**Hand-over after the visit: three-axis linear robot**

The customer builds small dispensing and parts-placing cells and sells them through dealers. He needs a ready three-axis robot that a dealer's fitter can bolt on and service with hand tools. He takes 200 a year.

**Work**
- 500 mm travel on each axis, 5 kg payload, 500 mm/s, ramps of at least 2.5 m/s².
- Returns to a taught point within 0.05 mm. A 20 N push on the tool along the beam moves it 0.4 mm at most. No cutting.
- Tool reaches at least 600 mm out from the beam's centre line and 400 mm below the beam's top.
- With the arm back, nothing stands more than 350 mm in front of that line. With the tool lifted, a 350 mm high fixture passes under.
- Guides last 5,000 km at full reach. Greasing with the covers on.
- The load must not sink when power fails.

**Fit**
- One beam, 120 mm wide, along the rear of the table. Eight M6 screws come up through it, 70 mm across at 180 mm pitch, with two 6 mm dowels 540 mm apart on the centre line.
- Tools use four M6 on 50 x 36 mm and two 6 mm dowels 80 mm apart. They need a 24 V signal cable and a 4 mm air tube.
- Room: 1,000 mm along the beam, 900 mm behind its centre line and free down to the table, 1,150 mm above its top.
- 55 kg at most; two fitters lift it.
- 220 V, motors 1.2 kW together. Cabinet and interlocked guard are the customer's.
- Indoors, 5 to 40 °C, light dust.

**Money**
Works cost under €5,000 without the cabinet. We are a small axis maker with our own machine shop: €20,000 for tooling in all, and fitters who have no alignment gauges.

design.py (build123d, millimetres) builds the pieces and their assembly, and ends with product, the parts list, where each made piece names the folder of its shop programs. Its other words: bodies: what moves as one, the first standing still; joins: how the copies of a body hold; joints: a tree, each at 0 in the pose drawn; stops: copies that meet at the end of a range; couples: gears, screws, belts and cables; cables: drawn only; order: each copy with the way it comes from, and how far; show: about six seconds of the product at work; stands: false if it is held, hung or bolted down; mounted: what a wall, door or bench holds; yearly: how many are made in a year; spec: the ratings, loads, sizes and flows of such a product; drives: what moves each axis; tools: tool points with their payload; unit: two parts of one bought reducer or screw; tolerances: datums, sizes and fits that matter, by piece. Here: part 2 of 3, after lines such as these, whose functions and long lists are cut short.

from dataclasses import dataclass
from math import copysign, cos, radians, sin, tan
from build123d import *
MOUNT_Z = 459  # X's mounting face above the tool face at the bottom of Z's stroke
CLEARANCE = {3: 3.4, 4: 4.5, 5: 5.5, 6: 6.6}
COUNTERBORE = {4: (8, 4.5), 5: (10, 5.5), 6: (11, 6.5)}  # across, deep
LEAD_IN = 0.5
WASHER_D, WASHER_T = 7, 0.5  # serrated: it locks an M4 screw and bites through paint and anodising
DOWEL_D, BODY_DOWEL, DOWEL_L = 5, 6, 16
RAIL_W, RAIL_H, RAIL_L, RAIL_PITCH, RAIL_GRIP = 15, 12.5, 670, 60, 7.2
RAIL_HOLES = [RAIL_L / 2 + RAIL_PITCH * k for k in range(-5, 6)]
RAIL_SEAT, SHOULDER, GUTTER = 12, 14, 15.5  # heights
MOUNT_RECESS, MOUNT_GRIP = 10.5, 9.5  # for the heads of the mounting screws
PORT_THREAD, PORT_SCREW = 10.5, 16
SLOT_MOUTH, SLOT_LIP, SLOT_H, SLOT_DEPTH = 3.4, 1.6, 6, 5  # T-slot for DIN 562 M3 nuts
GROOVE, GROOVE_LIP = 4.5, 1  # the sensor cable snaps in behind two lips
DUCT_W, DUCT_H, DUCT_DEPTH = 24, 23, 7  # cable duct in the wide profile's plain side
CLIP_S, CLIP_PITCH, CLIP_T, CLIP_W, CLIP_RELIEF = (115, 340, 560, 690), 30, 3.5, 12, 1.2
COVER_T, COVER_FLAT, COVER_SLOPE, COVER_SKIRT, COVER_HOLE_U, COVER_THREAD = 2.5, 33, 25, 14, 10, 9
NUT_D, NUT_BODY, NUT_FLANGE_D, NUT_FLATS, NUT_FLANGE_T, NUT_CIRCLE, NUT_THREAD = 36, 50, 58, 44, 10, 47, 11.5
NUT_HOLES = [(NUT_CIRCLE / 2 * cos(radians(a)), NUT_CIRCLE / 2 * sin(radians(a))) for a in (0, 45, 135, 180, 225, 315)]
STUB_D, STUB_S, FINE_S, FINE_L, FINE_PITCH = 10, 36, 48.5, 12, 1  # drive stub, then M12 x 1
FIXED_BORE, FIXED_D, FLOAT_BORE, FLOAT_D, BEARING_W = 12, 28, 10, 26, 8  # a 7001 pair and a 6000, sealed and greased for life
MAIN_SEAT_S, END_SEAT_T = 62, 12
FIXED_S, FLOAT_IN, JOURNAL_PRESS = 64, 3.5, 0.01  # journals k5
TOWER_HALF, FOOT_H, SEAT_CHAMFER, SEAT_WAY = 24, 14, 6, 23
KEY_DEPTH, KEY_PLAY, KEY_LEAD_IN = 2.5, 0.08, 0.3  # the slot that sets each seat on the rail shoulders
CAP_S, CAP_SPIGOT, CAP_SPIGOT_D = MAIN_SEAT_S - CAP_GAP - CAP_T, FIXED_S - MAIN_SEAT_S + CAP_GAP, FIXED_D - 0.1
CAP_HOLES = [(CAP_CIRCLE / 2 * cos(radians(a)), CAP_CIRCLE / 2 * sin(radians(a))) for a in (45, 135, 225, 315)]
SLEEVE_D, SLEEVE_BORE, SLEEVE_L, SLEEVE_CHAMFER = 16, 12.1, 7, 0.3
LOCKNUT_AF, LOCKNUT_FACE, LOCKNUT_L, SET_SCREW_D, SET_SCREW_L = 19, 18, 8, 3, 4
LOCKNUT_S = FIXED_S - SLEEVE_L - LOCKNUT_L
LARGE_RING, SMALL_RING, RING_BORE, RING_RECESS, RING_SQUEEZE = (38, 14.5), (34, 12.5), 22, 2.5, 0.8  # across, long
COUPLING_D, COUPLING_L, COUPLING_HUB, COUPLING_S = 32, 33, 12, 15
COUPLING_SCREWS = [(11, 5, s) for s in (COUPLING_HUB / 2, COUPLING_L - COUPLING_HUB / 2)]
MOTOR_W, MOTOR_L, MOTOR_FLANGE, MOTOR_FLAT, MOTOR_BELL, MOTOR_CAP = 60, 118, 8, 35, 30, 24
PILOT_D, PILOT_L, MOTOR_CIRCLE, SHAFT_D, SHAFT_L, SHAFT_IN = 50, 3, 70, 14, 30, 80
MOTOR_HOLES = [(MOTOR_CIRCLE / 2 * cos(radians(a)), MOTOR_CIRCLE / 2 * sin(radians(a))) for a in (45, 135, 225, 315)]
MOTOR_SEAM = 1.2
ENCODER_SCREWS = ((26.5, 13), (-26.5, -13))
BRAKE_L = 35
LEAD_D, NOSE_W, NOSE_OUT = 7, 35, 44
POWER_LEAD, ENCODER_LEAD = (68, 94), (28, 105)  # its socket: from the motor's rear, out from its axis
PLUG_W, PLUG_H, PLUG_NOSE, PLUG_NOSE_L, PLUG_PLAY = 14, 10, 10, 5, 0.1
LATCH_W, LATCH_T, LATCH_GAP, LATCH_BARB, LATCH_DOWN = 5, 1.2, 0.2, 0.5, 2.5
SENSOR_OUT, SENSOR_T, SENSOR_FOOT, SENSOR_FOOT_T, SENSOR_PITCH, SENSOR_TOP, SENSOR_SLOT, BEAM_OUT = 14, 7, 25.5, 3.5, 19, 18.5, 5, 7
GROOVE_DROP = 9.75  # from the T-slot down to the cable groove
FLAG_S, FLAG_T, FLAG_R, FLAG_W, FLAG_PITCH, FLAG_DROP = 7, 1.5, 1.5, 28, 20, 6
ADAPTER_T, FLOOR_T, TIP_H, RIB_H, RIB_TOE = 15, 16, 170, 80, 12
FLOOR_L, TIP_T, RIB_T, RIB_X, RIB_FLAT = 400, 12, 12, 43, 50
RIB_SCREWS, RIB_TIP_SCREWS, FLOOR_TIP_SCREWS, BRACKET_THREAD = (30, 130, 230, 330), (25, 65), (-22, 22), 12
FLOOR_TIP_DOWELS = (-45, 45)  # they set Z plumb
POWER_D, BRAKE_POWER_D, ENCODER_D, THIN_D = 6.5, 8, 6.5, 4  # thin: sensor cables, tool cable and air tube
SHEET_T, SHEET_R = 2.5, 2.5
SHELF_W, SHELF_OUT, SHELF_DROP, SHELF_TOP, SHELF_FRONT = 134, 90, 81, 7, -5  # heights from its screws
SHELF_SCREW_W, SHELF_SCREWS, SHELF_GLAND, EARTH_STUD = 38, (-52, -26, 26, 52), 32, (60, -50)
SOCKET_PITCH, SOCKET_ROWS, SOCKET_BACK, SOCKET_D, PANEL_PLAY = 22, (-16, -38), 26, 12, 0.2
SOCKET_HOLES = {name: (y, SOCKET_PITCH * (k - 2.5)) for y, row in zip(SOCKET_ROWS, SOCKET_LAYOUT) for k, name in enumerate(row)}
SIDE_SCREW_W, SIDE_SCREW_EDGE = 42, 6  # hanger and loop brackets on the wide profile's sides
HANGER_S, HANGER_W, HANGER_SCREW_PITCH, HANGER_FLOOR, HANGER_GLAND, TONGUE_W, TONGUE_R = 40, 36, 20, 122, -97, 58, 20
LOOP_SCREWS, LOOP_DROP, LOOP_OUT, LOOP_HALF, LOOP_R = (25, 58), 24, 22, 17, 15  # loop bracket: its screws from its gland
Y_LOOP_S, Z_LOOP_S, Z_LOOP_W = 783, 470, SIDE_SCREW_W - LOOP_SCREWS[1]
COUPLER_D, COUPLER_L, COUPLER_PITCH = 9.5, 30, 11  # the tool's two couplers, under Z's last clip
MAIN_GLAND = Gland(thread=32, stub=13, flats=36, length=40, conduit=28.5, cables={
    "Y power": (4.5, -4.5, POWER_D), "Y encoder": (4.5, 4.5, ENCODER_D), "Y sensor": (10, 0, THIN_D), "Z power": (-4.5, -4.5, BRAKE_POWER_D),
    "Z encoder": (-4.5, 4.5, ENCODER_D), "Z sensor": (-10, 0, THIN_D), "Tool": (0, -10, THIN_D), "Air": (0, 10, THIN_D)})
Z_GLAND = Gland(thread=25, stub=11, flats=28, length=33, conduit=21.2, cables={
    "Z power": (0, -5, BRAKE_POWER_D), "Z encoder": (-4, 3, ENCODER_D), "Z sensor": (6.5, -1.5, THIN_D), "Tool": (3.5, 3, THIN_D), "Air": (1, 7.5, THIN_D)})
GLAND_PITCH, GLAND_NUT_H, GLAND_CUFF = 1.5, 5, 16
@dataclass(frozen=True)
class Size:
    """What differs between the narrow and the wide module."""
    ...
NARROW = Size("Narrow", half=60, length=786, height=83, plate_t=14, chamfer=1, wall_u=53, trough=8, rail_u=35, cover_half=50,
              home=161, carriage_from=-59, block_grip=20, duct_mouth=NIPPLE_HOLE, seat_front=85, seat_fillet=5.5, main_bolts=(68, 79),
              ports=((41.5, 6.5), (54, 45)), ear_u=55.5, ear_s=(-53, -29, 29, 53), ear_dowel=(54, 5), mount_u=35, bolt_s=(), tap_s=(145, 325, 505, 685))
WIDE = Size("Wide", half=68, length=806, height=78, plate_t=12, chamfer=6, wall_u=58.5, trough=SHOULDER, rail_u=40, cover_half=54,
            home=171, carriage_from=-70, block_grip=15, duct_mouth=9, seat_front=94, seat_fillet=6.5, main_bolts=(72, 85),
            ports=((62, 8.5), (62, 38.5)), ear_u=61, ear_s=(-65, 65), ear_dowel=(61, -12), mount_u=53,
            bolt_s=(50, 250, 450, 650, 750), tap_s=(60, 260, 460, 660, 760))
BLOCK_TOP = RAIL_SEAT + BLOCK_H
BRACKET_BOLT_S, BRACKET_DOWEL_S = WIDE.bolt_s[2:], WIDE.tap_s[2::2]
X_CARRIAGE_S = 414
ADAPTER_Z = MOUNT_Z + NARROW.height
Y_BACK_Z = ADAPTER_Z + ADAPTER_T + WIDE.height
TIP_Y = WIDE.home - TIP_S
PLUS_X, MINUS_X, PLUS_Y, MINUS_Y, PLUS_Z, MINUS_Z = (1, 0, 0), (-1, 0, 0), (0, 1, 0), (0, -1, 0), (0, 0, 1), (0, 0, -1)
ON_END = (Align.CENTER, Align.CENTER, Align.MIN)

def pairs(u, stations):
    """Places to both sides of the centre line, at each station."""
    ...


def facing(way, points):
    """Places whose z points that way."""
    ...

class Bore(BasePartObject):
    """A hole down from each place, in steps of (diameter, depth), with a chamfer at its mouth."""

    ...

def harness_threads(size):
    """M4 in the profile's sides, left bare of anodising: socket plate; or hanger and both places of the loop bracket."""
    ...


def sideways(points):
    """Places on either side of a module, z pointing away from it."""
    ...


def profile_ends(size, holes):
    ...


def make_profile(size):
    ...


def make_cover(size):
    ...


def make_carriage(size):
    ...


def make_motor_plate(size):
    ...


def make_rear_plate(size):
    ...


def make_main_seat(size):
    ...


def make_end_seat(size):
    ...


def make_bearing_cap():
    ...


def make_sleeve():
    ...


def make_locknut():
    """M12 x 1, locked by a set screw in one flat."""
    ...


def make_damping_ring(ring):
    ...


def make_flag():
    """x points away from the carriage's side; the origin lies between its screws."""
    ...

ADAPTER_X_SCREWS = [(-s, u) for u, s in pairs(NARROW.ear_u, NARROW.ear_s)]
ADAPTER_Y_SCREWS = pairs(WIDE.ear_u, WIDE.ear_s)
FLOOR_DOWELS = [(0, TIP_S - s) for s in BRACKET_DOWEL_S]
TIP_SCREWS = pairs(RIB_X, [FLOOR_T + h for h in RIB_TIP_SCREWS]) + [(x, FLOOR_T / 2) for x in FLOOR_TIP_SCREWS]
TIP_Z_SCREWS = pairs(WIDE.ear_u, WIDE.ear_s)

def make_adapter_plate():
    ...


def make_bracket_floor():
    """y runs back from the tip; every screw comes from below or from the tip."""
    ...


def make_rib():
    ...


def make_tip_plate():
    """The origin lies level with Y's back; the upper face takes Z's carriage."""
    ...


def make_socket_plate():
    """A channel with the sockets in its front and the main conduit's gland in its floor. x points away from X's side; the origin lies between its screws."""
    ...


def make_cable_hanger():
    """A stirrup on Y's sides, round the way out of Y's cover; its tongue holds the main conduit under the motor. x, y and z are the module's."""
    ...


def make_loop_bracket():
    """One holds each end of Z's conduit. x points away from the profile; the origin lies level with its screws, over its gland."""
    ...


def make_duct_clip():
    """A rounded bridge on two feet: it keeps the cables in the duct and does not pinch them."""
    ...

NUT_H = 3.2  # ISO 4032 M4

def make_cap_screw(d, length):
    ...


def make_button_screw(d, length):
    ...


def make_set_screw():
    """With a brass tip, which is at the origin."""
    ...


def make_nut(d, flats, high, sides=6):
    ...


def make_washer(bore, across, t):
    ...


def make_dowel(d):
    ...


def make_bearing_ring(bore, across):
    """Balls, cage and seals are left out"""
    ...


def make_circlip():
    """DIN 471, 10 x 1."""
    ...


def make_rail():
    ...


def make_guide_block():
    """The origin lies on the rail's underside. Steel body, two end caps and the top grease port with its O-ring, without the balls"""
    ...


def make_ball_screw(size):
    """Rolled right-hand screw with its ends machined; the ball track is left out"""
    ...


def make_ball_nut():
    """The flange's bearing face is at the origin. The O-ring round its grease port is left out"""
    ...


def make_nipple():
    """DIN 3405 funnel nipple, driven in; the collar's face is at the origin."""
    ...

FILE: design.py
def make_coupling():
    """Two slit clamping hubs, two disc packs and the spacer between them, as one solid"""
    gap = COUPLING_L - 2 * COUPLING_HUB
    with BuildPart() as coupling:
        with Locations((0, 0, 0), (0, 0, COUPLING_L - COUPLING_HUB)):
            Cylinder(COUPLING_D / 2, COUPLING_HUB, align=ON_END)
        with Locations((0, 0, COUPLING_L / 2)):
            Cylinder(COUPLING_D / 2, gap / 3)
            with Locations((0, 0, -gap / 3), (0, 0, gap / 3)):
                Cylinder(COUPLING_D / 2 - 0.5, 0.6)
            with PolarLocations(12, 4, 45):
                Cylinder(3, gap)
            Cylinder(SHAFT_D / 2 + 0.5, gap, mode=Mode.SUBTRACT)
        with Locations(*facing(MINUS_Z, [(0, 0, 0)])):
            Bore((SHAFT_D, COUPLING_HUB), (STUB_D, COUPLING_L), lead_in=LEAD_IN)
        for u, w, s in COUPLING_SCREWS:
            with Locations((COUPLING_D / 4, 0, s)):
                Box(COUPLING_D / 2, 1, COUPLING_HUB, mode=Mode.SUBTRACT)
            with Locations(*facing(PLUS_Y, [(u, COUPLING_D / 2, s)])):
                Bore((6, COUPLING_D / 2 - w), (CLEARANCE[3], COUPLING_D / 2), (3, COUPLING_D))
    return coupling.part


def motor_section(flat):
    """The 60 square with its corners cut back and fluted for the flange screws."""
    with BuildSketch() as section:
        Rectangle(MOTOR_W, MOTOR_W)
        chamfer(section.vertices(), (MOTOR_W - flat) / 2)
        with Locations(*MOTOR_HOLES):
            Circle(4.5, mode=Mode.SUBTRACT)
    return section.sketch


def keyhole(across, nose_w, nose_out):
    with BuildSketch() as outline:
        Circle(across / 2)
        Rectangle(nose_w, nose_out, align=(Align.CENTER, Align.MAX))
        fillet(outline.vertices().group_by(Axis.Y)[0], 2)
    return outline.sketch


def plug_nose(play=0):
    """Square with one corner cut off, so that it goes in one way only."""
    half = (PLUG_NOSE - play) / 2
    with BuildSketch() as nose:
        Polygon((-half, -half), (half, -half), (half, half - 2.5), (half - 2.5, half), (-half, half), align=None)
    return nose.sketch


def lead_socket(length, lead):
    """Where a lead's plug sits; z points out of the socket."""
    return Plane(origin=(0, -lead[1], lead[0] - length), x_dir=PLUS_X, z_dir=MINUS_Y)


def make_motor(length):
    """The flange face is at the origin and the body lies along -z."""
    rear, side = -length, -MOTOR_W / 2
    with BuildPart() as motor:
        with BuildSketch():
            RectangleRounded(MOTOR_W, MOTOR_W, 5.5)
            with Locations(*MOTOR_HOLES):
                Circle(CLEARANCE[4] / 2, mode=Mode.SUBTRACT)
        extrude(amount=-MOTOR_FLANGE)
        Cylinder(PILOT_D / 2 - 0.02, PILOT_L, align=ON_END)
        chamfer(motor.edges().sort_by(Axis.Z)[-1], LEAD_IN)
        stator, bell, cap = (rear + MOTOR_BELL, -MOTOR_FLANGE), (rear + MOTOR_CAP, rear + MOTOR_BELL), (rear + 4, rear + MOTOR_CAP)
        for (start, end), flat in ((stator, MOTOR_FLAT), (bell, MOTOR_FLAT + 4), (cap, MOTOR_FLAT - 2)):
            extrude(Pos(Z=start) * motor_section(flat), end - start)
        with Locations(*[(0, 0, seam) for seam in (*bell, stator[1] - 2 * MOTOR_SEAM)]):
            with PolarLocations(MOTOR_W / 2, 4):
                Box(1.5 * MOTOR_SEAM, MOTOR_FLAT + 6, 1.5 * MOTOR_SEAM, rotation=(0, 45, 0), mode=Mode.SUBTRACT)
        extrude(Pos(Z=cap[0]) * keyhole(52, NOSE_W, NOSE_OUT), MOTOR_CAP - 6)  # encoder cap, with two bevelled steps and a ribbed nose
        for start, (across, nose, out) in ((cap[0], (52, NOSE_W, NOSE_OUT)), (cap[0] - 2, (38, 23, NOSE_OUT - 3))):
            loft([Pos(Z=start - k) * keyhole(across - 2 * k, nose - 2 * k, out - k) for k in (0, 2)])
        with Locations(*[(0, out - NOSE_OUT, rear) for out in (9, 16)]):
            Box(NOSE_W, 1.5 * MOTOR_SEAM, 1.5 * MOTOR_SEAM, rotation=(45, 0, 0), mode=Mode.SUBTRACT)
        with Locations((0, side + 1, rear + 46.5)):  # terminal cover
            Box(NOSE_W - 2, 14, 23, align=(Align.CENTER, Align.MAX, Align.CENTER))
        chamfer(motor.faces().filter_by(Axis.Y).sort_by_distance((0, side - 13, rear + 46.5))[0].edges(), 1.2)
        with Locations(*facing(MINUS_Y, [(u, side - 13, rear + 45) for u in (-12, 12)]), *facing(MINUS_Z, [(u, w, cap[0]) for u, w in ENCODER_SCREWS])):
            Cone(2.9, 1.7, 1.6, align=ON_END)  # the heads of the cover's and the cap's screws
            with Locations((0, 0, 1.6)):
                Bore((1.8, 1.2))
        power_s, encoder_s = rear + POWER_LEAD[0], rear + ENCODER_LEAD[0]
        for points, lead, inner in (([(side - 7, rear + 56), (side - 7, power_s), (-88, power_s)], POWER_LEAD, 86),
                                    ([(2 - NOSE_OUT, rear + 14), (-60, rear + 14), (-82, encoder_s), (-90, encoder_s)], ENCODER_LEAD, 88)):
            with BuildLine(Plane.YZ) as way:
                FilletPolyline(*points, radius=9)
            with BuildSketch(Plane(origin=way.line @ 0, z_dir=way.line % 0)):
                Circle(LEAD_D / 2)
            sweep(path=way.line)
            with BuildSketch(lead_socket(length, lead)):
                RectangleRounded(PLUG_W + 2, PLUG_W, 1.5)
            extrude(amount=inner - lead[1])
            extrude(lead_socket(length, lead) * plug_nose(), -PLUG_NOSE_L, mode=Mode.SUBTRACT)
            with Locations(lead_socket(length, lead).location * Pos(0, -PLUG_W / 2, -LATCH_DOWN)):  # the catch for the plug's latch
                Box(LATCH_W + 1, 2 * (LATCH_BARB + LATCH_GAP), 3, align=(Align.CENTER, Align.CENTER, Align.MAX), mode=Mode.SUBTRACT)
        with Locations((0, 0, PILOT_L)):
            Bore((SHAFT_D + 0.1, PILOT_L + SHAFT_IN + 0.1))
    return motor.part


def make_motor_shaft():
    with BuildPart() as shaft:
        with Locations((0, 0, -SHAFT_IN)):
            Cylinder(SHAFT_D / 2, SHAFT_IN + SHAFT_L, align=ON_END)
        chamfer(shaft.edges().sort_by(Axis.Z)[-1], LEAD_IN)
    return shaft.part


def make_plug():
    """Angled plug; its cable leaves toward +y, and its latch is on the other side."""
    side, root, hook = -PLUG_W / 2, PLUG_H - 3, -LATCH_DOWN - 0.1
    inner, outer = side - LATCH_GAP, side - LATCH_GAP - LATCH_T
    with BuildPart() as plug:
        with BuildSketch():
            RectangleRounded(PLUG_W, PLUG_W, 1.5)
        extrude(amount=PLUG_H)
        chamfer(plug.faces().sort_by(Axis.Z)[-1].edges(), 0.8)
        extrude(plug_nose(PLUG_PLAY), -PLUG_NOSE_L)
        with BuildSketch(Plane.YZ):
            Polygon((side, root + 2), (outer, root + 2), (outer, hook - 4), (inner, hook - 4), (inner, hook - 2.5), (side + LATCH_BARB, hook - 0.5),
                    (side + LATCH_BARB, hook), (inner, hook), (inner, root), (side, root), align=None)
        extrude(amount=LATCH_W / 2, both=True)
    return plug.part


def make_sensor():
    """x points away from the profile; the origin lies on the T-slot. Its plug and the lead's bend into the groove are one block"""
    low, high, fork = -GROOVE_DROP - SLOT_MOUTH / 2 + 0.2, -GROOVE_DROP + SLOT_MOUTH / 2 - 0.2, SENSOR_TOP - 9
    with BuildPart() as sensor:
        with BuildSketch():
            Polygon((0.3 - GROOVE, low), (SENSOR_OUT, low), (SENSOR_OUT, SENSOR_TOP), (0, SENSOR_TOP), (0, high), (0.3 - GROOVE, high), align=None)
            with Locations((BEAM_OUT, fork)):
                Rectangle(SENSOR_SLOT, SENSOR_TOP, align=(Align.CENTER, Align.MIN), mode=Mode.SUBTRACT)
        extrude(amount=SENSOR_T / 2, both=True)
        with BuildSketch(Plane.ZY):
            SlotOverall(SENSOR_FOOT, 7)
            with GridLocations(SENSOR_PITCH, 0, 2, 1):
                Circle(1.6, mode=Mode.SUBTRACT)
        extrude(amount=SENSOR_FOOT_T, dir=PLUS_X)
    return sensor.part


def make_socket(pins):
    """M12 x 1 panel socket (IEC 61076-2) moulded on its cable; the flange's face is at the origin."""
    with BuildPart() as socket:
        with BuildSketch(Plane.XZ):
            Polygon((0, -SOCKET_BACK), (4.5, -SOCKET_BACK), (7, -16), (7, -4), (8.5, -4), (8.5, 0), (6, 0), (6, 14.5), (5.5, 15), (4.2, 15), (4.2, 7), (0, 7), align=None)
        revolve(axis=Axis.Z)
        with Locations((0, 0, 7)):
            with PolarLocations(2.5, pins, 180 / pins):
                Cylinder(0.45, 6, align=ON_END)
            with Locations((4.2, 0)):
                Box(1.4, 1.4, 7, align=ON_END)
    return socket.part


def make_air_inlet():
    """Push-in bulkhead union for 4 mm tube, M12 x 1; the flange's face is at the origin."""
    with BuildPart() as inlet:
        with BuildSketch(Plane.XZ):
            Polygon((2, -SOCKET_BACK), (4.5, -SOCKET_BACK), (4.5, -4), (8.5, -4), (8.5, 0), (6, 0), (6, 14.5), (5.5, 15), (2, 15), align=None)
        revolve(axis=Axis.Z)
    return inlet.part


def make_coupler(*mouth):
    """The end of the tool's cable or tube, open toward +z in these steps. The clip lies in its waist."""
    with BuildPart() as coupler:
        Cylinder(COUPLER_D / 2, COUPLER_L)
        chamfer(coupler.edges().filter_by(GeomType.CIRCLE), LEAD_IN)
        Cylinder(COUPLER_D / 2, CLIP_W + PANEL_PLAY, mode=Mode.SUBTRACT)
        Cylinder(DUCT_DEPTH + CLIP_RELIEF - COUPLER_D / 2, CLIP_W + PANEL_PLAY)
        with Locations((0, 0, COUPLER_L / 2)):
            Bore(*mouth)
    return coupler.part


def make_gland(gland):
    """The flange's face is at the origin and the conduit leaves a flared cuff toward -z. Body, insert and cuff are one solid"""
    with BuildPart() as body:
        with BuildSketch():
            RegularPolygon(gland.flats / 2, 6, major_radius=False, rotation=30)
        extrude(amount=-7)
        Cylinder(gland.thread / 2, gland.stub, align=ON_END)
        Cylinder(gland.flats / 2 - 0.5, gland.length, align=(Align.CENTER, Align.CENTER, Align.MAX))
        chamfer(body.edges().sort_by(Axis.Z)[-1], 1)
        with Locations(*facing(MINUS_Z, [(0, 0, -gland.length)])):
            Bore((gland.conduit + 0.1, GLAND_CUFF), lead_in=2)
        for x, y, d in gland.cables.values():
            with Locations((x, y)):
                Hole(d / 2)
    return body.part


# ---------------------------------------------------------------- the three modules in the robot


@dataclass(frozen=True)
class Module:
    name: str
    index: int
    size: Size
    plane: Plane
    carriage_s: float
    motor_l: float
    body: str  # what its profile belongs to
    slide: str  # what its carriage belongs to

    def at(self, u=0, w=0, s=0):
        return self.plane.location * Pos(u, w, s)

    def on_axis(self, s):
        return self.at(0, self.size.axis, s)

    def on_carriage(self, u=0, w=0, s=0):
        return self.at(u, w, self.carriage_s + s)

    def on_side(self, w, s):
        """On the sensor side, x pointing away from it."""
        return self.at(-self.size.half, w, s) * Rot(Y=180)

    def heads(self, way, points):
        return [self.plane.location * place for place in facing(way, points)]

    def point(self, u, w, s):
        return [round(v, 3) for v in self.at(u, w, s).position]

    def way(self, u, w, s):
        return [round(v, 3) for v in (self.plane.x_dir * u + self.plane.y_dir * w + self.plane.z_dir * s).normalized()]

    def copies(self, piece, count=1):
        """Its copies of a piece that all three modules have."""
        return [f"{piece}-{self.index * count + k + 1}" for k in range(count)]

    def sized(self, piece, count=1):
        """Its copies of a piece that comes narrow and wide."""
        return [f"{self.size.name} {piece}-{max(self.index - 1, 0) * count + k + 1}" for k in range(count)]

    @property
    def motor(self):
        return ["Brake motor-1", "Brake motor shaft-1"] if self.motor_l > MOTOR_L else self.copies("Motor") + self.copies("Motor shaft")

    @property
    def sensor_screw_s(self):
        return [s + ds for ds, s in pairs(SENSOR_PITCH / 2, self.size.sensor_s)]


X_MODULE = Module("X", 0, NARROW, Plane((X_CARRIAGE_S, 0, MOUNT_Z), MINUS_Y, MINUS_X), X_CARRIAGE_S, MOTOR_L, "base", "cross")
Y_MODULE = Module("Y", 1, WIDE, Plane((0, WIDE.home, Y_BACK_Z), MINUS_X, MINUS_Y), WIDE.home, MOTOR_L, "arm", "cross")
Z_MODULE = Module("Z", 2, WIDE, Plane((0, TIP_Y - TIP_T - WIDE.height, Y_BACK_Z + WIDE.home), MINUS_X, MINUS_Z), WIDE.home, MOTOR_L + BRAKE_L, "ram", "arm")
MODULES, WIDE_MODULES = (X_MODULE, Y_MODULE, Z_MODULE), (Y_MODULE, Z_MODULE)
ADAPTER, FLOOR = Pos(0, 0, ADAPTER_Z), Pos(0, TIP_Y, Y_BACK_Z)
TIP = FLOOR * Rot(X=90)
SHELF = X_MODULE.on_side(SHELF_SCREW_W, X_CARRIAGE_S)
SOCKET_PLACES = {name: SHELF * facing(PLUS_X, [(SHELF_OUT - SHEET_T, y, z)])[0] for name, (y, z) in SOCKET_HOLES.items()}
LOOP_BRACKETS = [Plane(place.position, MINUS_X, PLUS_Y).location for place in (Y_MODULE.at(WIDE.half, SIDE_SCREW_W, Y_LOOP_S), Z_MODULE.at(WIDE.half, Z_LOOP_W, Z_LOOP_S))]
# Each conduit hangs between two upright glands: the first is nearer the base.
MAIN_GLANDS = [Pos(place.position) for place in (SHELF * Pos(SHELF_GLAND, -SHELF_DROP), Y_MODULE.at(0, HANGER_FLOOR + SHEET_T, HANGER_GLAND))]
Z_GLANDS = [Pos((place * Pos(LOOP_OUT, -LOOP_DROP - SHEET_T)).position) for place in LOOP_BRACKETS]
HARNESS_SEATS = [m.at() * place * Pos(Z=SHEET_T) for m, holes in ((X_MODULE, harness_threads(NARROW)), (Y_MODULE, harness_threads(WIDE)[:-2]), (Z_MODULE, harness_threads(WIDE)[-2:]))
                 for place in sideways(holes)]
COUPLERS = {name: (WIDE.half - DUCT_DEPTH + COUPLER_D / 2, DUCT_W + side * COUPLER_PITCH / 2, CLIP_S[-1]) for name, side in (("Tool", -1), ("Air", 1))}
EARTH = SHELF * Pos(EARTH_STUD[0], SHEET_T - SHELF_DROP, EARTH_STUD[1]) * Rot(X=90)
EARTH_STACK = [SHEET_T + k * (WASHER_T + NUT_H) for k in (0, 1)]  # washer and nut, twice: the cabinet's earth lug goes under the second


def block_screws(m):
    return m.heads(PLUS_Y, [(u, BLOCK_TOP + m.size.block_grip, m.carriage_s + s) for u, s in m.size.block_holes])


def motor_plate_seats(m):
    return m.heads(MINUS_Z, [(u, w, COUNTERBORE[4][1]) for u, w in m.size.port_holes])


def motor_flange_seats(m):
    return m.heads(MINUS_Z, [(u, m.size.axis + w, -MOTOR_FLANGE) for u, w in MOTOR_HOLES])


def plate_screws(m):
    rear = m.heads(PLUS_Z, [(u, w, m.size.length - COUNTERBORE[4][1]) for u, w in m.size.port_holes])
    return [p * Pos(Z=WASHER_T) for p in motor_plate_seats(m)] + rear


def cover_seats(m):
    return m.heads(PLUS_Y, [(u, m.size.cover_top, s) for u, s in pairs(COVER_HOLE_U, m.size.cover_s)])


def slot_nuts(m, stations):
    return [m.at(SLOT_LIP - m.size.half, m.size.slot_w, s) * Rot(Y=90) for s in stations]


if __name__ == "__main__":
    profile, cover, carriage, motor_plate, rear_plate, main_seat, end_seat, ball_screw = (
        {size: make(size) for size in (NARROW, WIDE)}
        for make in (make_profile, make_cover, make_carriage, make_motor_plate, make_rear_plate, make_main_seat, make_end_seat, make_ball_screw))
    bearing_cap, sleeve, locknut, flag, rib, duct_clip = make_bearing_cap(), make_sleeve(), make_locknut(), make_flag(), make_rib(), make_duct_clip()
    large_ring, small_ring = make_damping_ring(LARGE_RING), make_damping_ring(SMALL_RING)
    rail, guide_block, ball_nut, coupling, circlip = make_rail(), make_guide_block(), make_ball_nut(), make_coupling(), make_circlip()
    motor, motor_shaft, plug, sensor, set_screw = make_motor(MOTOR_L), make_motor_shaft(), make_plug(), make_sensor(), make_set_screw()
    fixed_inner, fixed_outer = make_bearing_ring(FIXED_BORE, 17.1), make_bearing_ring(17.7, FIXED_D)
    float_inner, float_outer = make_bearing_ring(FLOAT_BORE, 15.1), make_bearing_ring(15.7, FLOAT_D)
    power_socket, encoder_socket, sensor_socket = make_socket(6), make_socket(8), make_socket(5)
    slot_nut, socket_nut, earth_nut = make_nut(3, 5.5, 1.8, sides=4), make_nut(SOCKET_D, 15, 3), make_nut(4, 7, NUT_H)
    contact_washer, nipple, loop_bracket = make_washer(4.3, WASHER_D, WASHER_T), make_nipple(), make_loop_bracket()
    dowel, body_dowel = make_dowel(DOWEL_D), make_dowel(BODY_DOWEL)
    main_gland, z_gland = make_gland(MAIN_GLAND), make_gland(Z_GLAND)
    main_gland_nut, z_gland_nut = (make_nut(gland.thread, gland.flats + 2, GLAND_NUT_H, sides=8) for gland in (MAIN_GLAND, Z_GLAND))
    cap_screw = {size: make_cap_screw(*size) for size in ((3, 12), (4, 12), (4, 14), (4, 16), (4, 20), (4, 25), (5, 16), (5, 20), (5, 25), (6, 16), (6, 20), (6, 25))}
    button = {size: make_button_screw(*size) for size in ((3, 6), (3, 8), (4, 10))}

    assembly = Compound(children=[
        X_MODULE.at() * profile[NARROW],  # Narrow profile-1
        *[m.at() * profile[WIDE] for m in WIDE_MODULES],  # Wide profile
        X_MODULE.at() * cover[NARROW],  # Narrow cover-1
        *[m.at() * cover[WIDE] for m in WIDE_MODULES],  # Wide cover
        X_MODULE.on_carriage() * carriage[NARROW],  # Narrow carriage-1
        *[m.on_carriage() * carriage[WIDE] for m in WIDE_MODULES],  # Wide carriage
        X_MODULE.at(s=NARROW.plate_t) * Rot(Y=180) * motor_plate[NARROW],  # Narrow motor plate-1
        *[m.at(s=WIDE.plate_t) * Rot(Y=180) * motor_plate[WIDE] for m in WIDE_MODULES],  # Wide motor plate
        X_MODULE.at(s=NARROW.length - NARROW.plate_t) * rear_plate[NARROW],  # Narrow rear plate-1
        *[m.at(s=WIDE.length - WIDE.plate_t) * rear_plate[WIDE] for m in WIDE_MODULES],  # Wide rear plate
        X_MODULE.at(s=MAIN_SEAT_S) * main_seat[NARROW],  # Narrow main seat-1
        *[m.at(s=MAIN_SEAT_S) * main_seat[WIDE] for m in WIDE_MODULES],  # Wide main seat
        X_MODULE.at(s=NARROW.end_seat_s) * end_seat[NARROW],  # Narrow end seat-1
        *[m.at(s=WIDE.end_seat_s) * end_seat[WIDE] for m in WIDE_MODULES],  # Wide end seat
        *[m.on_axis(CAP_S) * bearing_cap for m in MODULES],  # Bearing cap
        *[m.on_axis(FIXED_S - SLEEVE_L) * sleeve for m in MODULES],  # Sleeve
        *[m.on_axis(LOCKNUT_S) * locknut for m in MODULES],  # Locknut
        *[m.on_axis(m.size.seat_front - RING_RECESS) * large_ring for m in MODULES],  # Large damping ring
        *[m.on_axis(m.size.end_seat_s + RING_RECESS - SMALL_RING[1]) * small_ring for m in MODULES],  # Small damping ring
        *[m.on_side(m.size.height - FLAG_DROP, m.carriage_s + FLAG_S) * flag for m in MODULES],  # Flag
        ADAPTER * make_adapter_plate(),  # Adapter plate-1
        FLOOR * make_bracket_floor(),  # Bracket floor-1
        *[FLOOR * Plane((x - RIB_T / 2, 0, FLOOR_T), PLUS_Y, PLUS_X).location * rib for x in (-RIB_X, RIB_X)],  # Rib
        TIP * make_tip_plate(),  # Tip plate-1
        SHELF * make_socket_plate(),  # Socket plate-1
        Y_MODULE.at() * make_cable_hanger(),  # Cable hanger-1
        *[place * loop_bracket for place in LOOP_BRACKETS],  # Loop bracket
        *[m.at(WIDE.half, DUCT_W, s) * Rot(Y=90) * duct_clip for m in WIDE_MODULES for s in CLIP_S],  # Duct clip
        *[m.at(u, RAIL_SEAT, s) * rail for m in MODULES for u, s in pairs(m.size.rail_u, [m.size.rail_s])],  # Rail
        *[m.on_carriage(u, RAIL_SEAT, s) * Rot(Y=180 * (s < 0)) * guide_block for m in MODULES for u, s in pairs(m.size.rail_u, m.size.block_s)],  # Guide block
        *[m.on_carriage() * place * nipple for m in MODULES for place in sideways(m.size.nipples)],  # Grease nipple
        X_MODULE.on_axis(0) * ball_screw[NARROW],  # Narrow ball screw-1
        *[m.on_axis(0) * ball_screw[WIDE] for m in WIDE_MODULES],  # Wide ball screw
        X_MODULE.on_axis(X_CARRIAGE_S + NARROW.carriage_to) * ball_nut,  # Narrow ball nut-1
        *[m.on_axis(m.carriage_s + m.size.carriage_to) * ball_nut for m in WIDE_MODULES],  # Wide ball nut
        *[m.on_axis(FIXED_S + k * BEARING_W) * fixed_inner for m in MODULES for k in (0, 1)],  # Fixed bearing inner ring
        *[m.on_axis(FIXED_S + k * BEARING_W) * fixed_outer for m in MODULES for k in (0, 1)],  # Fixed bearing outer ring
        *[m.on_axis(m.size.end_seat_s + FLOAT_IN) * float_inner for m in MODULES],  # Floating bearing inner ring
        *[m.on_axis(m.size.end_seat_s + FLOAT_IN) * float_outer for m in MODULES],  # Floating bearing outer ring
        *[m.on_axis(m.size.end_seat_s + FLOAT_IN + BEARING_W) * circlip for m in MODULES],  # Circlip
        *[m.on_axis(COUPLING_S) * coupling for m in MODULES],  # Coupling
        *[m.on_axis(COUPLING_S) * p * cap_screw[3, 12] for m in MODULES for p in facing(PLUS_Y, COUPLING_SCREWS)],  # Coupling screw
        *[m.on_axis(0) * motor for m in (X_MODULE, Y_MODULE)],  # Motor
        *[m.on_axis(0) * motor_shaft for m in (X_MODULE, Y_MODULE)],  # Motor shaft
        Z_MODULE.on_axis(0) * make_motor(Z_MODULE.motor_l),  # Brake motor-1
        Z_MODULE.on_axis(0) * motor_shaft,  # Brake motor shaft-1
        *[m.on_axis(0) * lead_socket(m.motor_l, POWER_LEAD).location * plug for m in MODULES],  # Power plug
        *[m.on_axis(0) * lead_socket(m.motor_l, ENCODER_LEAD).location * plug for m in MODULES],  # Encoder plug
        *[m.on_side(m.size.slot_w, s) * sensor for m in MODULES for s in m.size.sensor_s],  # Sensor
        *[SOCKET_PLACES[f"{m.name} power"] * power_socket for m in MODULES],  # Power socket
        *[SOCKET_PLACES[f"{m.name} encoder"] * encoder_socket for m in MODULES],  # Encoder socket
        *[SOCKET_PLACES[name] * sensor_socket for name in ("X sensor", "Y sensor", "Z sensor", "X far limit")],  # Sensor socket
        SOCKET_PLACES["Tool"] * sensor_socket,  # Tool socket-1
        SOCKET_PLACES["Air"] * make_air_inlet(),  # Air inlet-1
        *[place * Pos(Z=SHEET_T) * socket_nut for place in SOCKET_PLACES.values()],  # Socket nut
        *[place * main_gland for place in MAIN_GLANDS],  # Main conduit gland
        *[place * Pos(Z=SHEET_T) * main_gland_nut for place in MAIN_GLANDS],  # Main gland nut
        *[place * z_gland for place in Z_GLANDS],  # Z conduit gland
        *[place * Pos(Z=SHEET_T) * z_gland_nut for place in Z_GLANDS],  # Z gland nut
        Z_MODULE.at(*COUPLERS["Tool"]) * make_coupler((6.5, 7)),  # Tool coupler-1
        Z_MODULE.at(*COUPLERS["Air"]) * make_coupler((THIN_D, COUPLER_L)),  # Air coupler-1
        *[p * cap_screw[4, 14] for m in MODULES for p in m.heads(PLUS_Y, [(u, RAIL_SEAT + RAIL_GRIP, m.size.rail_s + s) for u, s in pairs(m.size.rail_u, RAIL_HOLES)])],  # Rail screw
        *[p * cap_screw[4, 25] for p in block_screws(X_MODULE)],  # Narrow block screw
        *[p * cap_screw[4, 20] for m in WIDE_MODULES for p in block_screws(m)],  # Wide block screw
        *[m.on_axis(m.carriage_s + m.size.carriage_to + NUT_FLANGE_T) * Pos(p) * cap_screw[6, 20] for m in MODULES for p in NUT_HOLES],  # Nut screw
        *[m.on_axis(CAP_S) * Pos(p) * Rot(X=180) * cap_screw[4, 12] for m in MODULES for p in CAP_HOLES],  # Cap screw
        *[m.on_axis(LOCKNUT_S + LOCKNUT_L / 2) * Pos(Y=FIXED_BORE / 2) * Rot(X=-90) * set_screw for m in MODULES],  # Set screw
        *[p * cap_screw[6, 25] for m in MODULES for p in m.heads(PLUS_Y, [(u, RAIL_SEAT + FOOT_H, s) for u, s in pairs(m.size.rail_u, m.size.seat_bolt_s)])],  # Seat screw
        *[p * cap_screw[4, PORT_SCREW] for m in MODULES for p in plate_screws(m)],  # Plate screw
        *[p * Pos(Z=WASHER_T) * cap_screw[4, 16] for m in MODULES for p in motor_flange_seats(m)],  # Motor screw
        *[p * contact_washer for m in MODULES for p in motor_plate_seats(m) + motor_flange_seats(m)],  # Contact washer
        *[EARTH * Pos(Z=z) * contact_washer for z in EARTH_STACK],  # Contact washer
        *[p * contact_washer for p in HARNESS_SEATS],  # Contact washer
        *[p * contact_washer for m in MODULES for p in cover_seats(m)],  # Contact washer
        *[p * Pos(Z=WASHER_T) * button[4, 10] for p in HARNESS_SEATS],  # Harness screw

        *[EARTH * Pos(Z=z + WASHER_T) * earth_nut for z in EARTH_STACK],  # Earth nut
        EARTH * Rot(X=180) * cap_screw[4, 12],  # Earth stud-1
        *[p * Pos(Z=WASHER_T) * button[4, 10] for m in MODULES for p in cover_seats(m)],  # Cover screw
        *[p * slot_nut for m in MODULES for p in slot_nuts(m, m.sensor_screw_s)],  # Slot nut
        *[p * button[3, 8] for m in MODULES for p in m.heads(MINUS_X, [(-m.size.half - SENSOR_FOOT_T, m.size.slot_w, s) for s in m.sensor_screw_s])],  # Sensor screw
        *[m.on_side(m.size.height - FLAG_DROP, m.carriage_s + FLAG_S + s) * Pos(X=FLAG_T) * Rot(Y=90) * button[3, 6] for m in MODULES for s in (-FLAG_PITCH / 2, FLAG_PITCH / 2)],  # Flag screw
        *[p * button[3, 8] for m in WIDE_MODULES for p in m.heads(PLUS_X, [(WIDE.half + CLIP_T, DUCT_W + w, s) for w, s in pairs(CLIP_PITCH / 2, CLIP_S)])],  # Clip screw
        *[ADAPTER * Pos(x, y, ADAPTER_T - COUNTERBORE[5][1]) * cap_screw[5, 20] for x, y in ADAPTER_X_SCREWS],  # Adapter screw
        *[ADAPTER * p * cap_screw[5, 25] for p in facing(MINUS_Z, ADAPTER_Y_SCREWS)],  # Y carriage screw
        *[TIP * Pos(x, y, COUNTERBORE[5][1]) * Rot(X=180) * cap_screw[5, 16] for x, y in TIP_Z_SCREWS],  # Z carriage screw
        *[TIP * Pos(x, y, TIP_T - COUNTERBORE[6][1]) * cap_screw[6, 16] for x, y in TIP_SCREWS],  # Tip screw
        *[FLOOR * Pos(x, y, COUNTERBORE[6][1]) * Rot(X=180) * cap_screw[6, 20] for x, y in pairs(RIB_X, RIB_SCREWS)],  # Rib screw
        *[p * cap_screw[6, 20] for p in Y_MODULE.heads(PLUS_Y, [(u, MOUNT_GRIP, s) for u, s in pairs(WIDE.mount_u, BRACKET_BOLT_S)])],  # Bracket screw
        *[m.on_carriage(u, m.size.height - DOWEL_L / 2, s) * Rot(X=-90) * dowel for m in MODULES for u, s in m.size.ear_dowels],  # Carriage dowel
        *[FLOOR * Pos(x, y, -DOWEL_L / 2) * body_dowel for x, y in FLOOR_DOWELS],  # Bracket dowel
        *[m.at() * p * Pos(Z=-DOWEL_L / 2) * dowel for m in MODULES for p in profile_ends(m.size, m.size.plate_dowels)],  # Plate dowel
        *[TIP * Pos(x, FLOOR_T / 2, -DOWEL_L / 2) * dowel for x in FLOOR_TIP_DOWELS],  # Tip dowel
    ])


# ---------------------------------------------------------------- bodies, joins and order


def numbers(piece, first, last=None):
    return [f"{piece}-{k}" for k in range(first, (last or first) + 1)]


def harness_screws(first, last):
    """The washers, then the screws, at these of the harness's seats."""
    return numbers("Contact washer", 26 + first, 26 + last), numbers("Harness screw", first, last)


def cover_washers(m):
    return numbers("Contact washer", 39 + 4 * m.index, 42 + 4 * m.index)


SOCKETS = numbers("Power socket", 1, 3) + numbers("Encoder socket", 1, 3) + numbers("Sensor socket", 1, 4) + ["Tool socket-1", "Air inlet-1"]


def body_copies(m):
    """What is fast to a module's profile."""
    sized = [c for piece in ("profile", "cover", "motor plate", "rear plate", "main seat", "end seat") for c in m.sized(piece)]
    counts = {"Bearing cap": 1, "Large damping ring": 1, "Small damping ring": 1, "Rail": 2, "Fixed bearing outer ring": 2, "Floating bearing outer ring": 1,
              "Power plug": 1, "Encoder plug": 1, "Sensor": 3, "Rail screw": 22, "Cap screw": 4, "Seat screw": 6, "Plate screw": 8, "Motor screw": 4,
              "Slot nut": 6, "Sensor screw": 6, "Contact washer": 8, "Cover screw": 4, "Plate dowel": 4}
    return sized + m.motor[:1] + cover_washers(m) + [c for piece, count in counts.items() for c in m.copies(piece, count)]


def carriage_copies(m):
    return (m.sized("carriage") + m.sized("ball nut") + m.sized("block screw", 16) + m.copies("Guide block", 4) + m.copies("Nut screw", 6)
            + m.copies("Flag") + m.copies("Flag screw", 2) + m.copies("Carriage dowel", 2) + m.copies("Grease nipple", 5))


def screw_copies(m):
    return (m.sized("ball screw") + m.motor[1:] + m.copies("Fixed bearing inner ring", 2) + m.copies("Coupling screw", 2)
            + [c for piece in ("Floating bearing inner ring", "Circlip", "Sleeve", "Locknut", "Set screw", "Coupling") for c in m.copies(piece)])


def module_joins(m):
    screw, main, end, carriage = m.sized("ball screw") + m.sized("main seat") + m.sized("end seat") + m.sized("carriage")
    return [*[[ring, screw, "press"] for ring in m.copies("Fixed bearing inner ring", 2) + m.copies("Floating bearing inner ring")],
            [*m.copies("Circlip"), screw, "snap"], [*m.copies("Coupling"), screw, "clamp"], [*m.copies("Coupling"), m.motor[1], "clamp"],
            [*m.copies("Large damping ring"), main, "press"], [*m.copies("Small damping ring"), end, "press"],
            *[[plug, m.motor[0], "snap"] for plug in m.copies("Power plug") + m.copies("Encoder plug")],
            *[[copy, carriage, "press"] for copy in m.copies("Carriage dowel", 2) + m.copies("Grease nipple", 5)],
            *[[dowel, *m.sized("profile"), "press"] for dowel in m.copies("Plate dowel", 4)]]


def put(copies, way, travel):
    return {"put": copies, "from": list(way), "travel": travel}


def screw_on(first, last, way, travel=20):
    return [put(copies, way, travel) for copies in harness_screws(first, last)]


def with_gland(sheet, size, k):
    """A sheet piece, its gland and the gland's nut."""
    return [{"put": [sheet]}, put([f"{size} conduit gland-{k}"], MINUS_Z, 20), put([f"{size} gland nut-{k}"], PLUS_Z, 20)]


def module_steps(m):
    """A module without its cover."""
    up, down, near, far, side = m.way(0, 1, 0), m.way(0, -1, 0), m.way(0, 0, -1), m.way(0, 0, 1), m.way(-1, 0, 0)
    bearings = list(zip(m.copies("Fixed bearing inner ring", 2), m.copies("Fixed bearing outer ring", 2)))
    main, end, carriage, drive = (f"{m.name} {group}" for group in ("main seat", "end seat", "carriage", "drive"))
    plate_screw, washers, dowels, nipples = m.copies("Plate screw", 8), m.copies("Contact washer", 8), m.copies("Plate dowel", 4), m.copies("Grease nipple", 5)
    return [
        {"put": m.sized("profile")},
        put(dowels[:2], near, 20), put(dowels[2:], far, 20), put(m.copies("Slot nut", 6), far, 700),
        put(m.copies("Rail", 2), up, 60), put(m.copies("Rail screw", 22), up, 60), put(m.copies("Guide block", 4), far, 720),
        {"group": main, "steps": [
            {"put": m.sized("main seat")}, put(list(bearings[1]), near, 30), put(list(bearings[0]), near, 30),
            put(m.copies("Bearing cap"), near, 20), put(m.copies("Cap screw", 4), near, 20), put(m.copies("Large damping ring"), far, 20)]},
        {"group": end, "steps": [{"put": m.sized("end seat")}, put(m.copies("Small damping ring"), near, 20)]},
        {"group": carriage, "steps": [
            {"put": m.sized("carriage")}, put(m.copies("Carriage dowel", 2), up, 20),
            put(nipples[0:4:2], side, 10), put(nipples[1::2] + nipples[4:], m.way(1, 0, 0), 10)]},
        {"group": drive, "steps": [
            {"put": m.sized("ball screw") + m.sized("ball nut")}, put([f"@{carriage}"], near, m.carriage_s + 60), put(m.copies("Nut screw", 6), far, 30),
            put([f"@{main}"], near, 80), put(m.copies("Sleeve"), near, 40), put(m.copies("Locknut"), near, 30), put(m.copies("Set screw"), up, 20),
            put([f"@{end}"], far, 40), put(m.copies("Floating bearing inner ring") + m.copies("Floating bearing outer ring"), far, 20), put(m.copies("Circlip"), far, 10)]},
        put([f"@{drive}"], up, 70), put(m.sized("block screw", 16), up, 60),
        put(m.sized("rear plate"), far, 20), put(plate_screw[4:], far, 25), put(m.copies("Seat screw", 6), up, 80),
        put(m.copies("Coupling"), near, 50), put(m.sized("motor plate"), near, 20), put(washers[:4], near, 10), put(plate_screw[:4], near, 25),
        put(m.motor, near, 40), put(washers[4:], near, m.motor_l), put(m.copies("Motor screw", 4), near, m.motor_l + 15),
        put(m.copies("Coupling screw", 2), up, 50),
        put(m.copies("Sensor", 3), side, 20), put(m.copies("Sensor screw", 6), side, 20), put(m.copies("Flag"), up, 50), put(m.copies("Flag screw", 2), side, 20),
        put(m.copies("Power plug") + m.copies("Encoder plug"), down, 15)]


def cover_on(m):
    """The cover slides in over the motor and through the carriage."""
    up = m.way(0, 1, 0)
    return [put(m.sized("cover"), m.way(0, 0, -1), m.size.length + m.motor_l + 10), put(cover_washers(m), up, 10), put(m.copies("Cover screw", 4), up, 20)]


# Screws with no serrated washer get medium threadlocker. Each carriage is tightened with its keel pressed to the blocks of the +u rail,
# both seats against that rail's shoulder, the end seat also against the rear plate, and the nut's flange last, with the carriage at the
# motor end. The ribs are tightened to the tip plate before the floor. The cables are drawn through conduits and glands before their
# plugs and the clips go on.
ORDER = [
    *module_steps(X_MODULE), *cover_on(X_MODULE),
    put(["Adapter plate-1"], PLUS_Z, 20), put(numbers("Adapter screw", 1, 8), PLUS_Z, 30),
    {"group": "bracket", "steps": [
        {"put": ["Bracket floor-1"]}, put(numbers("Tip dowel", 1, 2), MINUS_Y, 20), put(numbers("Rib", 1, 2), PLUS_Z, 20), put(numbers("Rib screw", 1, 8), MINUS_Z, 30),
        put(["Tip plate-1"], MINUS_Y, 20), put(numbers("Tip screw", 1, 6), MINUS_Y, 25), put(numbers("Bracket dowel", 1, 2), MINUS_Z, 20)]},
    {"group": "Y module", "steps": [*module_steps(Y_MODULE), put(["@bracket"], PLUS_Z, 90), put(numbers("Bracket screw", 1, 6), MINUS_Z, 90), *cover_on(Y_MODULE)]},
    put(["@Y module"], PLUS_Z, 100), put(numbers("Y carriage screw", 1, 4), MINUS_Z, 130),
    {"group": "Z module", "steps": [*module_steps(Z_MODULE), *cover_on(Z_MODULE)]},
    put(["@Z module"], MINUS_Y, 30),
    *[{"put": [f"Z carriage screw-{k + 1}"], "path": [[0, 25, 0], [x, 0, 0]]} for k, (x, z) in enumerate(TIP_Z_SCREWS)],
    {"group": "sockets", "steps": [*with_gland("Socket plate-1", "Main", 1), put(["Earth stud-1"], PLUS_Z, 20),
                                   *[put([copy], MINUS_Z, 15) for copy in ("Contact washer-25", "Earth nut-1", "Contact washer-26", "Earth nut-2")],
                                   put(SOCKETS, MINUS_Y, 25), put(numbers("Socket nut", 1, len(SOCKETS)), PLUS_Y, 25)]},
    put(["@sockets"], MINUS_Z, 60), *screw_on(1, 4, PLUS_Y, 240),
    {"group": "hanger", "steps": with_gland("Cable hanger-1", "Main", 2)}, put(["@hanger"], PLUS_Y, 180),
    *[step for k, way in zip(range(5, 9), (PLUS_X, MINUS_X) * 2) for step in screw_on(k, k, way)],
    *[{"group": f"loop end {k}", "steps": with_gland(f"Loop bracket-{k}", "Z", k)} for k in (1, 2)],
    put(["@loop end 1"], MINUS_X, 20), put(["@loop end 2"], MINUS_X, 20), *screw_on(9, 12, MINUS_X),
    put(["Tool coupler-1", "Air coupler-1"], MINUS_X, 20), put(numbers("Duct clip", 1, 8), MINUS_X, 20), put(numbers("Clip screw", 1, 16), MINUS_X, 20)]

# ---------------------------------------------------------------- harness

# Two whip-over conduits of polyurethane take the travel. The main one, 910 long, hangs under Y with its legs 176 apart at the
# nearest: R 88, 11 diameters of the thickest cable; the far corner needs 850. Z's, 510 long, rolls beside Z on R 65, 8 diameters.
MAIN_SAG, Z_SAG = 360, 88  # each loop's lowest point below its lower gland
UNDER_W, BESIDE_U = 84, WIDE.half + 5  # the cables cross under Y's cover and rise beside it, out of its way
TURN_W, TURN_IN = 46, 30  # the centre about which they turn into Y's duct
LANES = {"Z power": (65, 16.5), "Z encoder": (64.5, 24), "Z sensor": (63, 29.5), "Tool": (63, 33.5), "Air": (66.5, 31.5)}  # u, w in the duct
CHANNEL_BOWS = {"Z power": [(-80, 12, 434, (0, -0.55, -0.75))], "Tool": [(-91, 8, 415, (0.5, -0.5, -0.6))]}  # round their neighbours, from socket to gland


def via(m, *stations):
    """Points of a cable on a module's body: u, w, s and its heading there."""
    return [[m.body, m.point(u, w, s), m.way(*way)] for u, w, s, way in stations]


def at(body, place, way):
    return [body, [round(v, 3) for v in place.position], way]


def from_socket(name):
    return [at("base", SOCKET_PLACES[name] * Pos(Z=-SOCKET_BACK), MINUS_Y)]


def to_plug(m, lead):
    return via(m, (0, m.size.axis - lead[1] - PLUG_H / 2, lead[0] - m.motor_l + PLUG_W / 2, MINUS_Z))


def in_groove(m, s, way):
    return via(m, (GROOVE / 2 - m.size.half, m.size.slot_w - GROOVE_DROP, s, way))


def to_sensor(m, k, way=PLUS_Z):
    return in_groove(m, m.size.sensor_s[k] - way[2] * SENSOR_T / 2, way)


def jumper(m, k):
    """From one sensor's plug to the next one's."""
    return in_groove(m, m.size.sensor_s[k] + SENSOR_T / 2, PLUS_Z) + to_sensor(m, k + 1)


def loop(gland, places, bodies, sag, name=None):
    """A conduit from cuff to cuff, or the named cable in it from the top of one gland to the top of the other.
    The lowest point rides on the middle one of the three bodies"""
    x, y = gland.cables[name][:2] if name else (0, 0)
    a, b = (place * Pos(x, y) for place in places)
    top, middle = gland.stub if name else GLAND_CUFF - gland.length, (a.position + b.position) / 2
    lowest = Pos(middle.X, middle.Y, min(a.position.Z, b.position.Z) - gland.length - sag)
    return [*[at(bodies[0], a * Pos(Z=z), MINUS_Z) for z in (top, -gland.length)], at(bodies[1], lowest, PLUS_Y if b.position.Y > a.position.Y else MINUS_Y),
            *[at(bodies[2], b * Pos(Z=z), PLUS_Z) for z in (-gland.length, top)]]


MAIN_LOOP, Z_LOOP = (MAIN_GLAND, MAIN_GLANDS, ("base", "cross", "arm"), MAIN_SAG), (Z_GLAND, Z_GLANDS, ("arm", "arm", "ram"), Z_SAG)


def to_y(name, side, rise_u, rise_s):
    """From its socket through the main conduit, along under Y's motor, across, and up one side."""
    x, y, d = MAIN_GLAND.cables[name]
    w, r = UNDER_W - y / 2, 3 * BRAKE_POWER_D
    return from_socket(name) + via(X_MODULE, *CHANNEL_BOWS.get(name, [])) + loop(*MAIN_LOOP, name) + via(
        Y_MODULE, (-x, w, HANGER_GLAND - y + r + 4, PLUS_Z), (-x, w, rise_s - r, PLUS_Z),
        *[(u, UNDER_W, rise_s, (side, 0, 0)) for u in (side * r - x, side * (rise_u - r))], (side * rise_u, UNDER_W - r, rise_s, MINUS_Y))


def to_z(name):
    """On through Y's duct and Z's conduit."""
    u, w = LANES[name]
    beside, gland_u = BESIDE_U + max(u - 65, 0) * 2.5, WIDE.half + LOOP_OUT - Z_GLAND.cables[name][0]
    return to_y(name, 1, beside, TURN_IN - TURN_W + w) + via(
        Y_MODULE, (beside, TURN_W, TURN_IN - TURN_W + w, MINUS_Y), (beside, w, TURN_IN, PLUS_Z), (u, w, 85, PLUS_Z), (u, w, CLIP_S[-1] + CLIP_W, PLUS_Z),
        (gland_u - 4, w, Y_LOOP_S - 33, (0.3, 0, 1))) + loop(*Z_LOOP, name)


def up_z(name):
    u, w = LANES[name]
    return to_z(name) + via(Z_MODULE, (BESIDE_U + 3, w, CLIP_S[1] + 62, (-0.3, 0, -1)), (u, w, CLIP_S[1] + CLIP_W, MINUS_Z), (u, w, 60, MINUS_Z), (BESIDE_U, w, 15, MINUS_Z))


def down_z(name):
    """Over in an arch, and down Z's duct to its coupler."""
    (u, w, s), lane = COUPLERS[name], WIDE.half - DUCT_DEPTH + THIN_D / 2
    gland_u, gland_w = WIDE.half + LOOP_OUT - Z_GLAND.cables[name][0], Z_LOOP_W + Z_GLAND.cables[name][1]
    return to_z(name) + via(Z_MODULE, (gland_u, gland_w, Z_LOOP_S - 12, MINUS_Z), (gland_u - 6, (gland_w + w) / 2, Z_LOOP_S - 34, (-0.5, 1, 0)),
                            (lane, w, Z_LOOP_S - 8, PLUS_Z), (lane, w, s - 50, PLUS_Z), (u, w, s - COUPLER_L / 2, PLUS_Z))


def cable(d, through, finish="black rubber"):
    return {"d": d, "finish": finish, "through": through}


# The cabinet (breaker, three drives, controller, 24 V supply, stop relay, air valve) is left out. Its three power plugs are angled, with
# their sockets turned so that they point away from the rows; its other plugs are straight and moulded. All their cables leave along X.
# The main conduit twists as X travels, so all moving cables are robot cables, rated for a twist of 180 degrees a metre each way and for
# bends of 7.5 diameters. Each gland grips each of them.
#   Drive outputs, 220 V three-phase, 2.8 A rated and 8.4 A for 3 s each; the drives' overload trip is the motors' only thermal guard:
#     X, Y and Z drive -> Power socket-1, -2, -3 -> 4 x 0.75 mm2 (U, V, W, earth) -> Power plug-1, -2, -3 -> motors
#   24 V 0.3 A from the Z drive's brake output -> two more cores of 0.34 mm2 in Z's power cable -> brake in Brake motor-1
#   5 V 0.2 A from each drive's encoder input -> Encoder socket-1, -2, -3 -> shielded pairs -> Encoder plug-1, -2, -3
#   24 V 35 mA a sensor from the controller's inputs (24 V, 0 V, near limit, home, far limit; limits open when tripped):
#     Sensor socket-1 -> Sensor-2, -1;  Sensor socket-4 -> Sensor-3;  Sensor socket-2 -> Sensor-4, -5, -6;  Sensor socket-3 -> Sensor-7, -8, -9
#   24 V 1 A and three signals for the user's tool -> Tool socket-1 -> Tool coupler-1;  air to 8 bar or vacuum -> Air inlet-1 -> Air coupler-1
#   Earth: the cabinet's lead -> Earth stud-1 -> socket plate -> contact washers and screws -> X's profile; each power cable's earth core
#     -> motor frame -> contact washers -> motor plate -> profile -> hanger and loop brackets; all through threads left bare of anodising
#   The cabinet's two-channel stop button opens the drives' torque-off inputs and the brake's 24 V.
CABLES = [
    cable(POWER_D, from_socket("X power") + via(
        X_MODULE, (-90, 0, 359, PLUS_X), (-66.5, 5, 333, (0.1, 0.1, -1)), (-63.5, 7.1, 305, (0.15, 0, -1)), (-56, 7.1, 276, (0.3, 0, -1)), (-48.9, 6.5, 244, MINUS_Z),
        (-48.9, 6.5, 135, MINUS_Z), (-56, 7.1, 104, (-0.3, 0, -1)), (-63.5, 7.1, 80, (-0.2, 0, -1)), (-58, -16, 38, (0.5, -0.6, -0.6)), (-16, -48, -6, (0.6, -0.35, -0.7)))
        + to_plug(X_MODULE, POWER_LEAD)),
    cable(ENCODER_D, from_socket("X encoder") + via(
        X_MODULE, (-91, 20, 403, PLUS_X), (-67, 18, 379, MINUS_Z), (-66.5, 14.5, 333, (0.1, -0.1, -1)), (-64, 13, 285, (0, -0.1, -1)), (-63.5, 7.1, 235, (0.15, 0, -1)),
        (-55.4, 7.1, 195, MINUS_Z), (-55.4, 7.1, 165, MINUS_Z), (-63.5, 7.1, 125, (-0.15, 0, -1)), (-58, -20, 75, (0.4, -0.55, -0.7)), (-14, -60, 10, (0.5, -0.3, -0.8)),
        (0, -67, -40, MINUS_Z)) + to_plug(X_MODULE, ENCODER_LEAD)),
    cable(THIN_D, from_socket("X sensor") + via(X_MODULE, (-84, 26, 381, PLUS_X), (-66, 26, 360, MINUS_Z), (-63, 21.25, 320, (0.15, 0, -1)))
          + in_groove(X_MODULE, 290, MINUS_Z) + to_sensor(X_MODULE, 1, MINUS_Z)),
    cable(THIN_D, from_socket("X far limit") + via(X_MODULE, (-84, 22, 425, PLUS_X), (-66, 22, 443, PLUS_Z), (-65, 21.25, 490, (0.15, 0, 1)))
          + in_groove(X_MODULE, 530, PLUS_Z) + to_sensor(X_MODULE, 2)),
    cable(THIN_D, jumper(X_MODULE, 0)),
    cable(MAIN_GLAND.conduit, loop(*MAIN_LOOP), "#8c8c8c plastic"),
    cable(POWER_D, to_y("Y power", -1, 62, -4) + via(Y_MODULE, (-62, 0, -4, MINUS_Y), (-28, -44, -4, (0.7, -0.7, 0))) + to_plug(Y_MODULE, POWER_LEAD)),
    cable(ENCODER_D, to_y("Y encoder", -1, 62, -11) + via(Y_MODULE, (-62, -12, -11, MINUS_Y), (-22, -68, -20, (0.6, -0.4, -0.6))) + to_plug(Y_MODULE, ENCODER_LEAD)),
    cable(THIN_D, to_y("Y sensor", -1, BESIDE_U - 2, 8) + via(Y_MODULE, (2 - BESIDE_U, 40, 8, MINUS_Y), (2 - BESIDE_U, WIDE.slot_w - GROOVE_DROP, 32, PLUS_Z))
          + in_groove(Y_MODULE, 70, PLUS_Z) + to_sensor(Y_MODULE, 0)),
    cable(Z_GLAND.conduit, loop(*Z_LOOP), "#8c8c8c plastic"),
    cable(BRAKE_POWER_D, up_z("Z power") + via(Z_MODULE, (58, 4, -36, (-0.55, -0.35, -0.75)), (27, -8, -52, (-1, -0.15, -0.1)), (0, -36, -53, MINUS_Y)) + to_plug(Z_MODULE, POWER_LEAD)),
    cable(ENCODER_D, up_z("Z encoder") + via(Z_MODULE, (56, 12, -62, (-0.6, -0.45, -0.65)), (26, -2, -76, (-1, -0.5, 0)), (10, -52, -70, MINUS_Y), (6, -75, -92, MINUS_Z))
          + to_plug(Z_MODULE, ENCODER_LEAD)),
    cable(THIN_D, up_z("Z sensor") + via(Z_MODULE, (BESIDE_U, LANES["Z sensor"][1], 6, MINUS_Z), (53, 17, -11, (-0.7, -0.65, -0.2)), (26, 4.5, -13, MINUS_X), (-48, 4.5, -13, MINUS_X),
                                         (-71.5, WIDE.slot_w - GROOVE_DROP, 6, PLUS_Z)) + in_groove(Z_MODULE, 50, PLUS_Z) + to_sensor(Z_MODULE, 0)),
    *[cable(THIN_D, jumper(m, k)) for m in WIDE_MODULES for k in (0, 1)],
    cable(THIN_D, down_z("Tool")),
    cable(THIN_D, down_z("Air"), "black plastic"),
]

# ---------------------------------------------------------------- the product

MODULE_FINISH, PLATE_FINISH = "#999eb4 anodised aluminium", "#919191 anodised aluminium"
MOTOR = "AC servo motor 400 W 220 V 3000 rpm 1.27 N m, 60 frame, with 17-bit encoder"
BRAKE_MOTOR = MOTOR + " and 24 V holding brake"
GUIDE = f"linear guide QEH15CA, grade H, light preload, {RAIL_L} rail with two blocks, greased from the top"
FIXED_BEARING = "angular-contact ball bearing 7001A 2RS DF P5, 12 x 28 x 8, one of a matched preloaded pair"
FLOATING_BEARING = "deep-groove ball bearing 6000 2RS, 10 x 26 x 8"
THRUST, PEAK_THRUST, SPEED = 694, 2080, 500  # 1.27 and 3.8 N m on a 10 mm lead at 87%, 3000 rpm


def made(name, material, finish):
    return {name: {"folder": name.lower().replace(" ", "_"), "material": material, "finish": finish}}


def bought(name, what, finish="blackened steel", **more):
    return {name: {"bought": what, "finish": finish, **more}}


def thread(male, d, pitch, start, end):
    return {"male": male, "d": d, "pitch": pitch, "from": list(start), "to": list(end)}


def sized_pieces(size):
    length = size.end_seat_s + FLOAT_IN + BEARING_W + 3 - STUB_S
    screw = f"ball screw SFS2010 with nut, {length} long, ends machined, grease port in the flange's face"
    pieces = {}
    for piece, material in (("profile", "6063"), ("cover", "6063"), ("carriage", "6063"), ("motor plate", "6061"), ("rear plate", "6061"), ("main seat", "6061"), ("end seat", "6061")):
        pieces |= made(f"{size.name} {piece}", f"aluminium {material}-T6", MODULE_FINISH)
    return (pieces | bought(f"{size.name} block screw", f"ISO4762 M4x{size.block_grip + 5}")
            | bought(f"{size.name} ball screw", screw, "steel", material="steel", grams=round(2.2 * length), threads=[thread(True, FIXED_BORE, FINE_PITCH, (0, 0, FINE_S), (0, 0, FINE_S + FINE_L))])
            | bought(f"{size.name} ball nut", screw, "steel", material="steel", grams=330))


def seat_tolerances(size):
    """Each bearing bore is held to the feet and the reference flank, so that both lie in line on the profile's rail seats and shoulder."""
    (left, right), w, out = size.key_flanks, (RAIL_SEAT + SHOULDER) / 2, {}
    for piece, bore, t in (("main seat", FIXED_D, size.seat_front - MAIN_SEAT_S), ("end seat", FLOAT_D, END_SEAT_T)):
        out[f"{size.name} {piece}"] = {
            "datums": [[size.rail_u + CLEARANCE[6] / 2 + 2, RAIL_SEAT, t / 2], [right, w, t / 2], [0, RAIL_SEAT + 2 * KEY_DEPTH, 0]],
            "features": [{"at": [0, size.axis, t / 2], "d": bore, "size": "H7", "position": 0.05, "ra": 0.8}, {"at": [left, w, t / 2], "place": KEY_PLAY / 2}]}
    out[f"{size.name} profile"] = {
        "datums": [[size.rail_u, RAIL_SEAT, size.length / 2], [right, w, size.length / 2], [size.rail_u, RAIL_SEAT / 4, size.plate_t]],
        "features": [{"at": [-right, w, size.length / 2], "place": KEY_PLAY / 2}]}
    return out
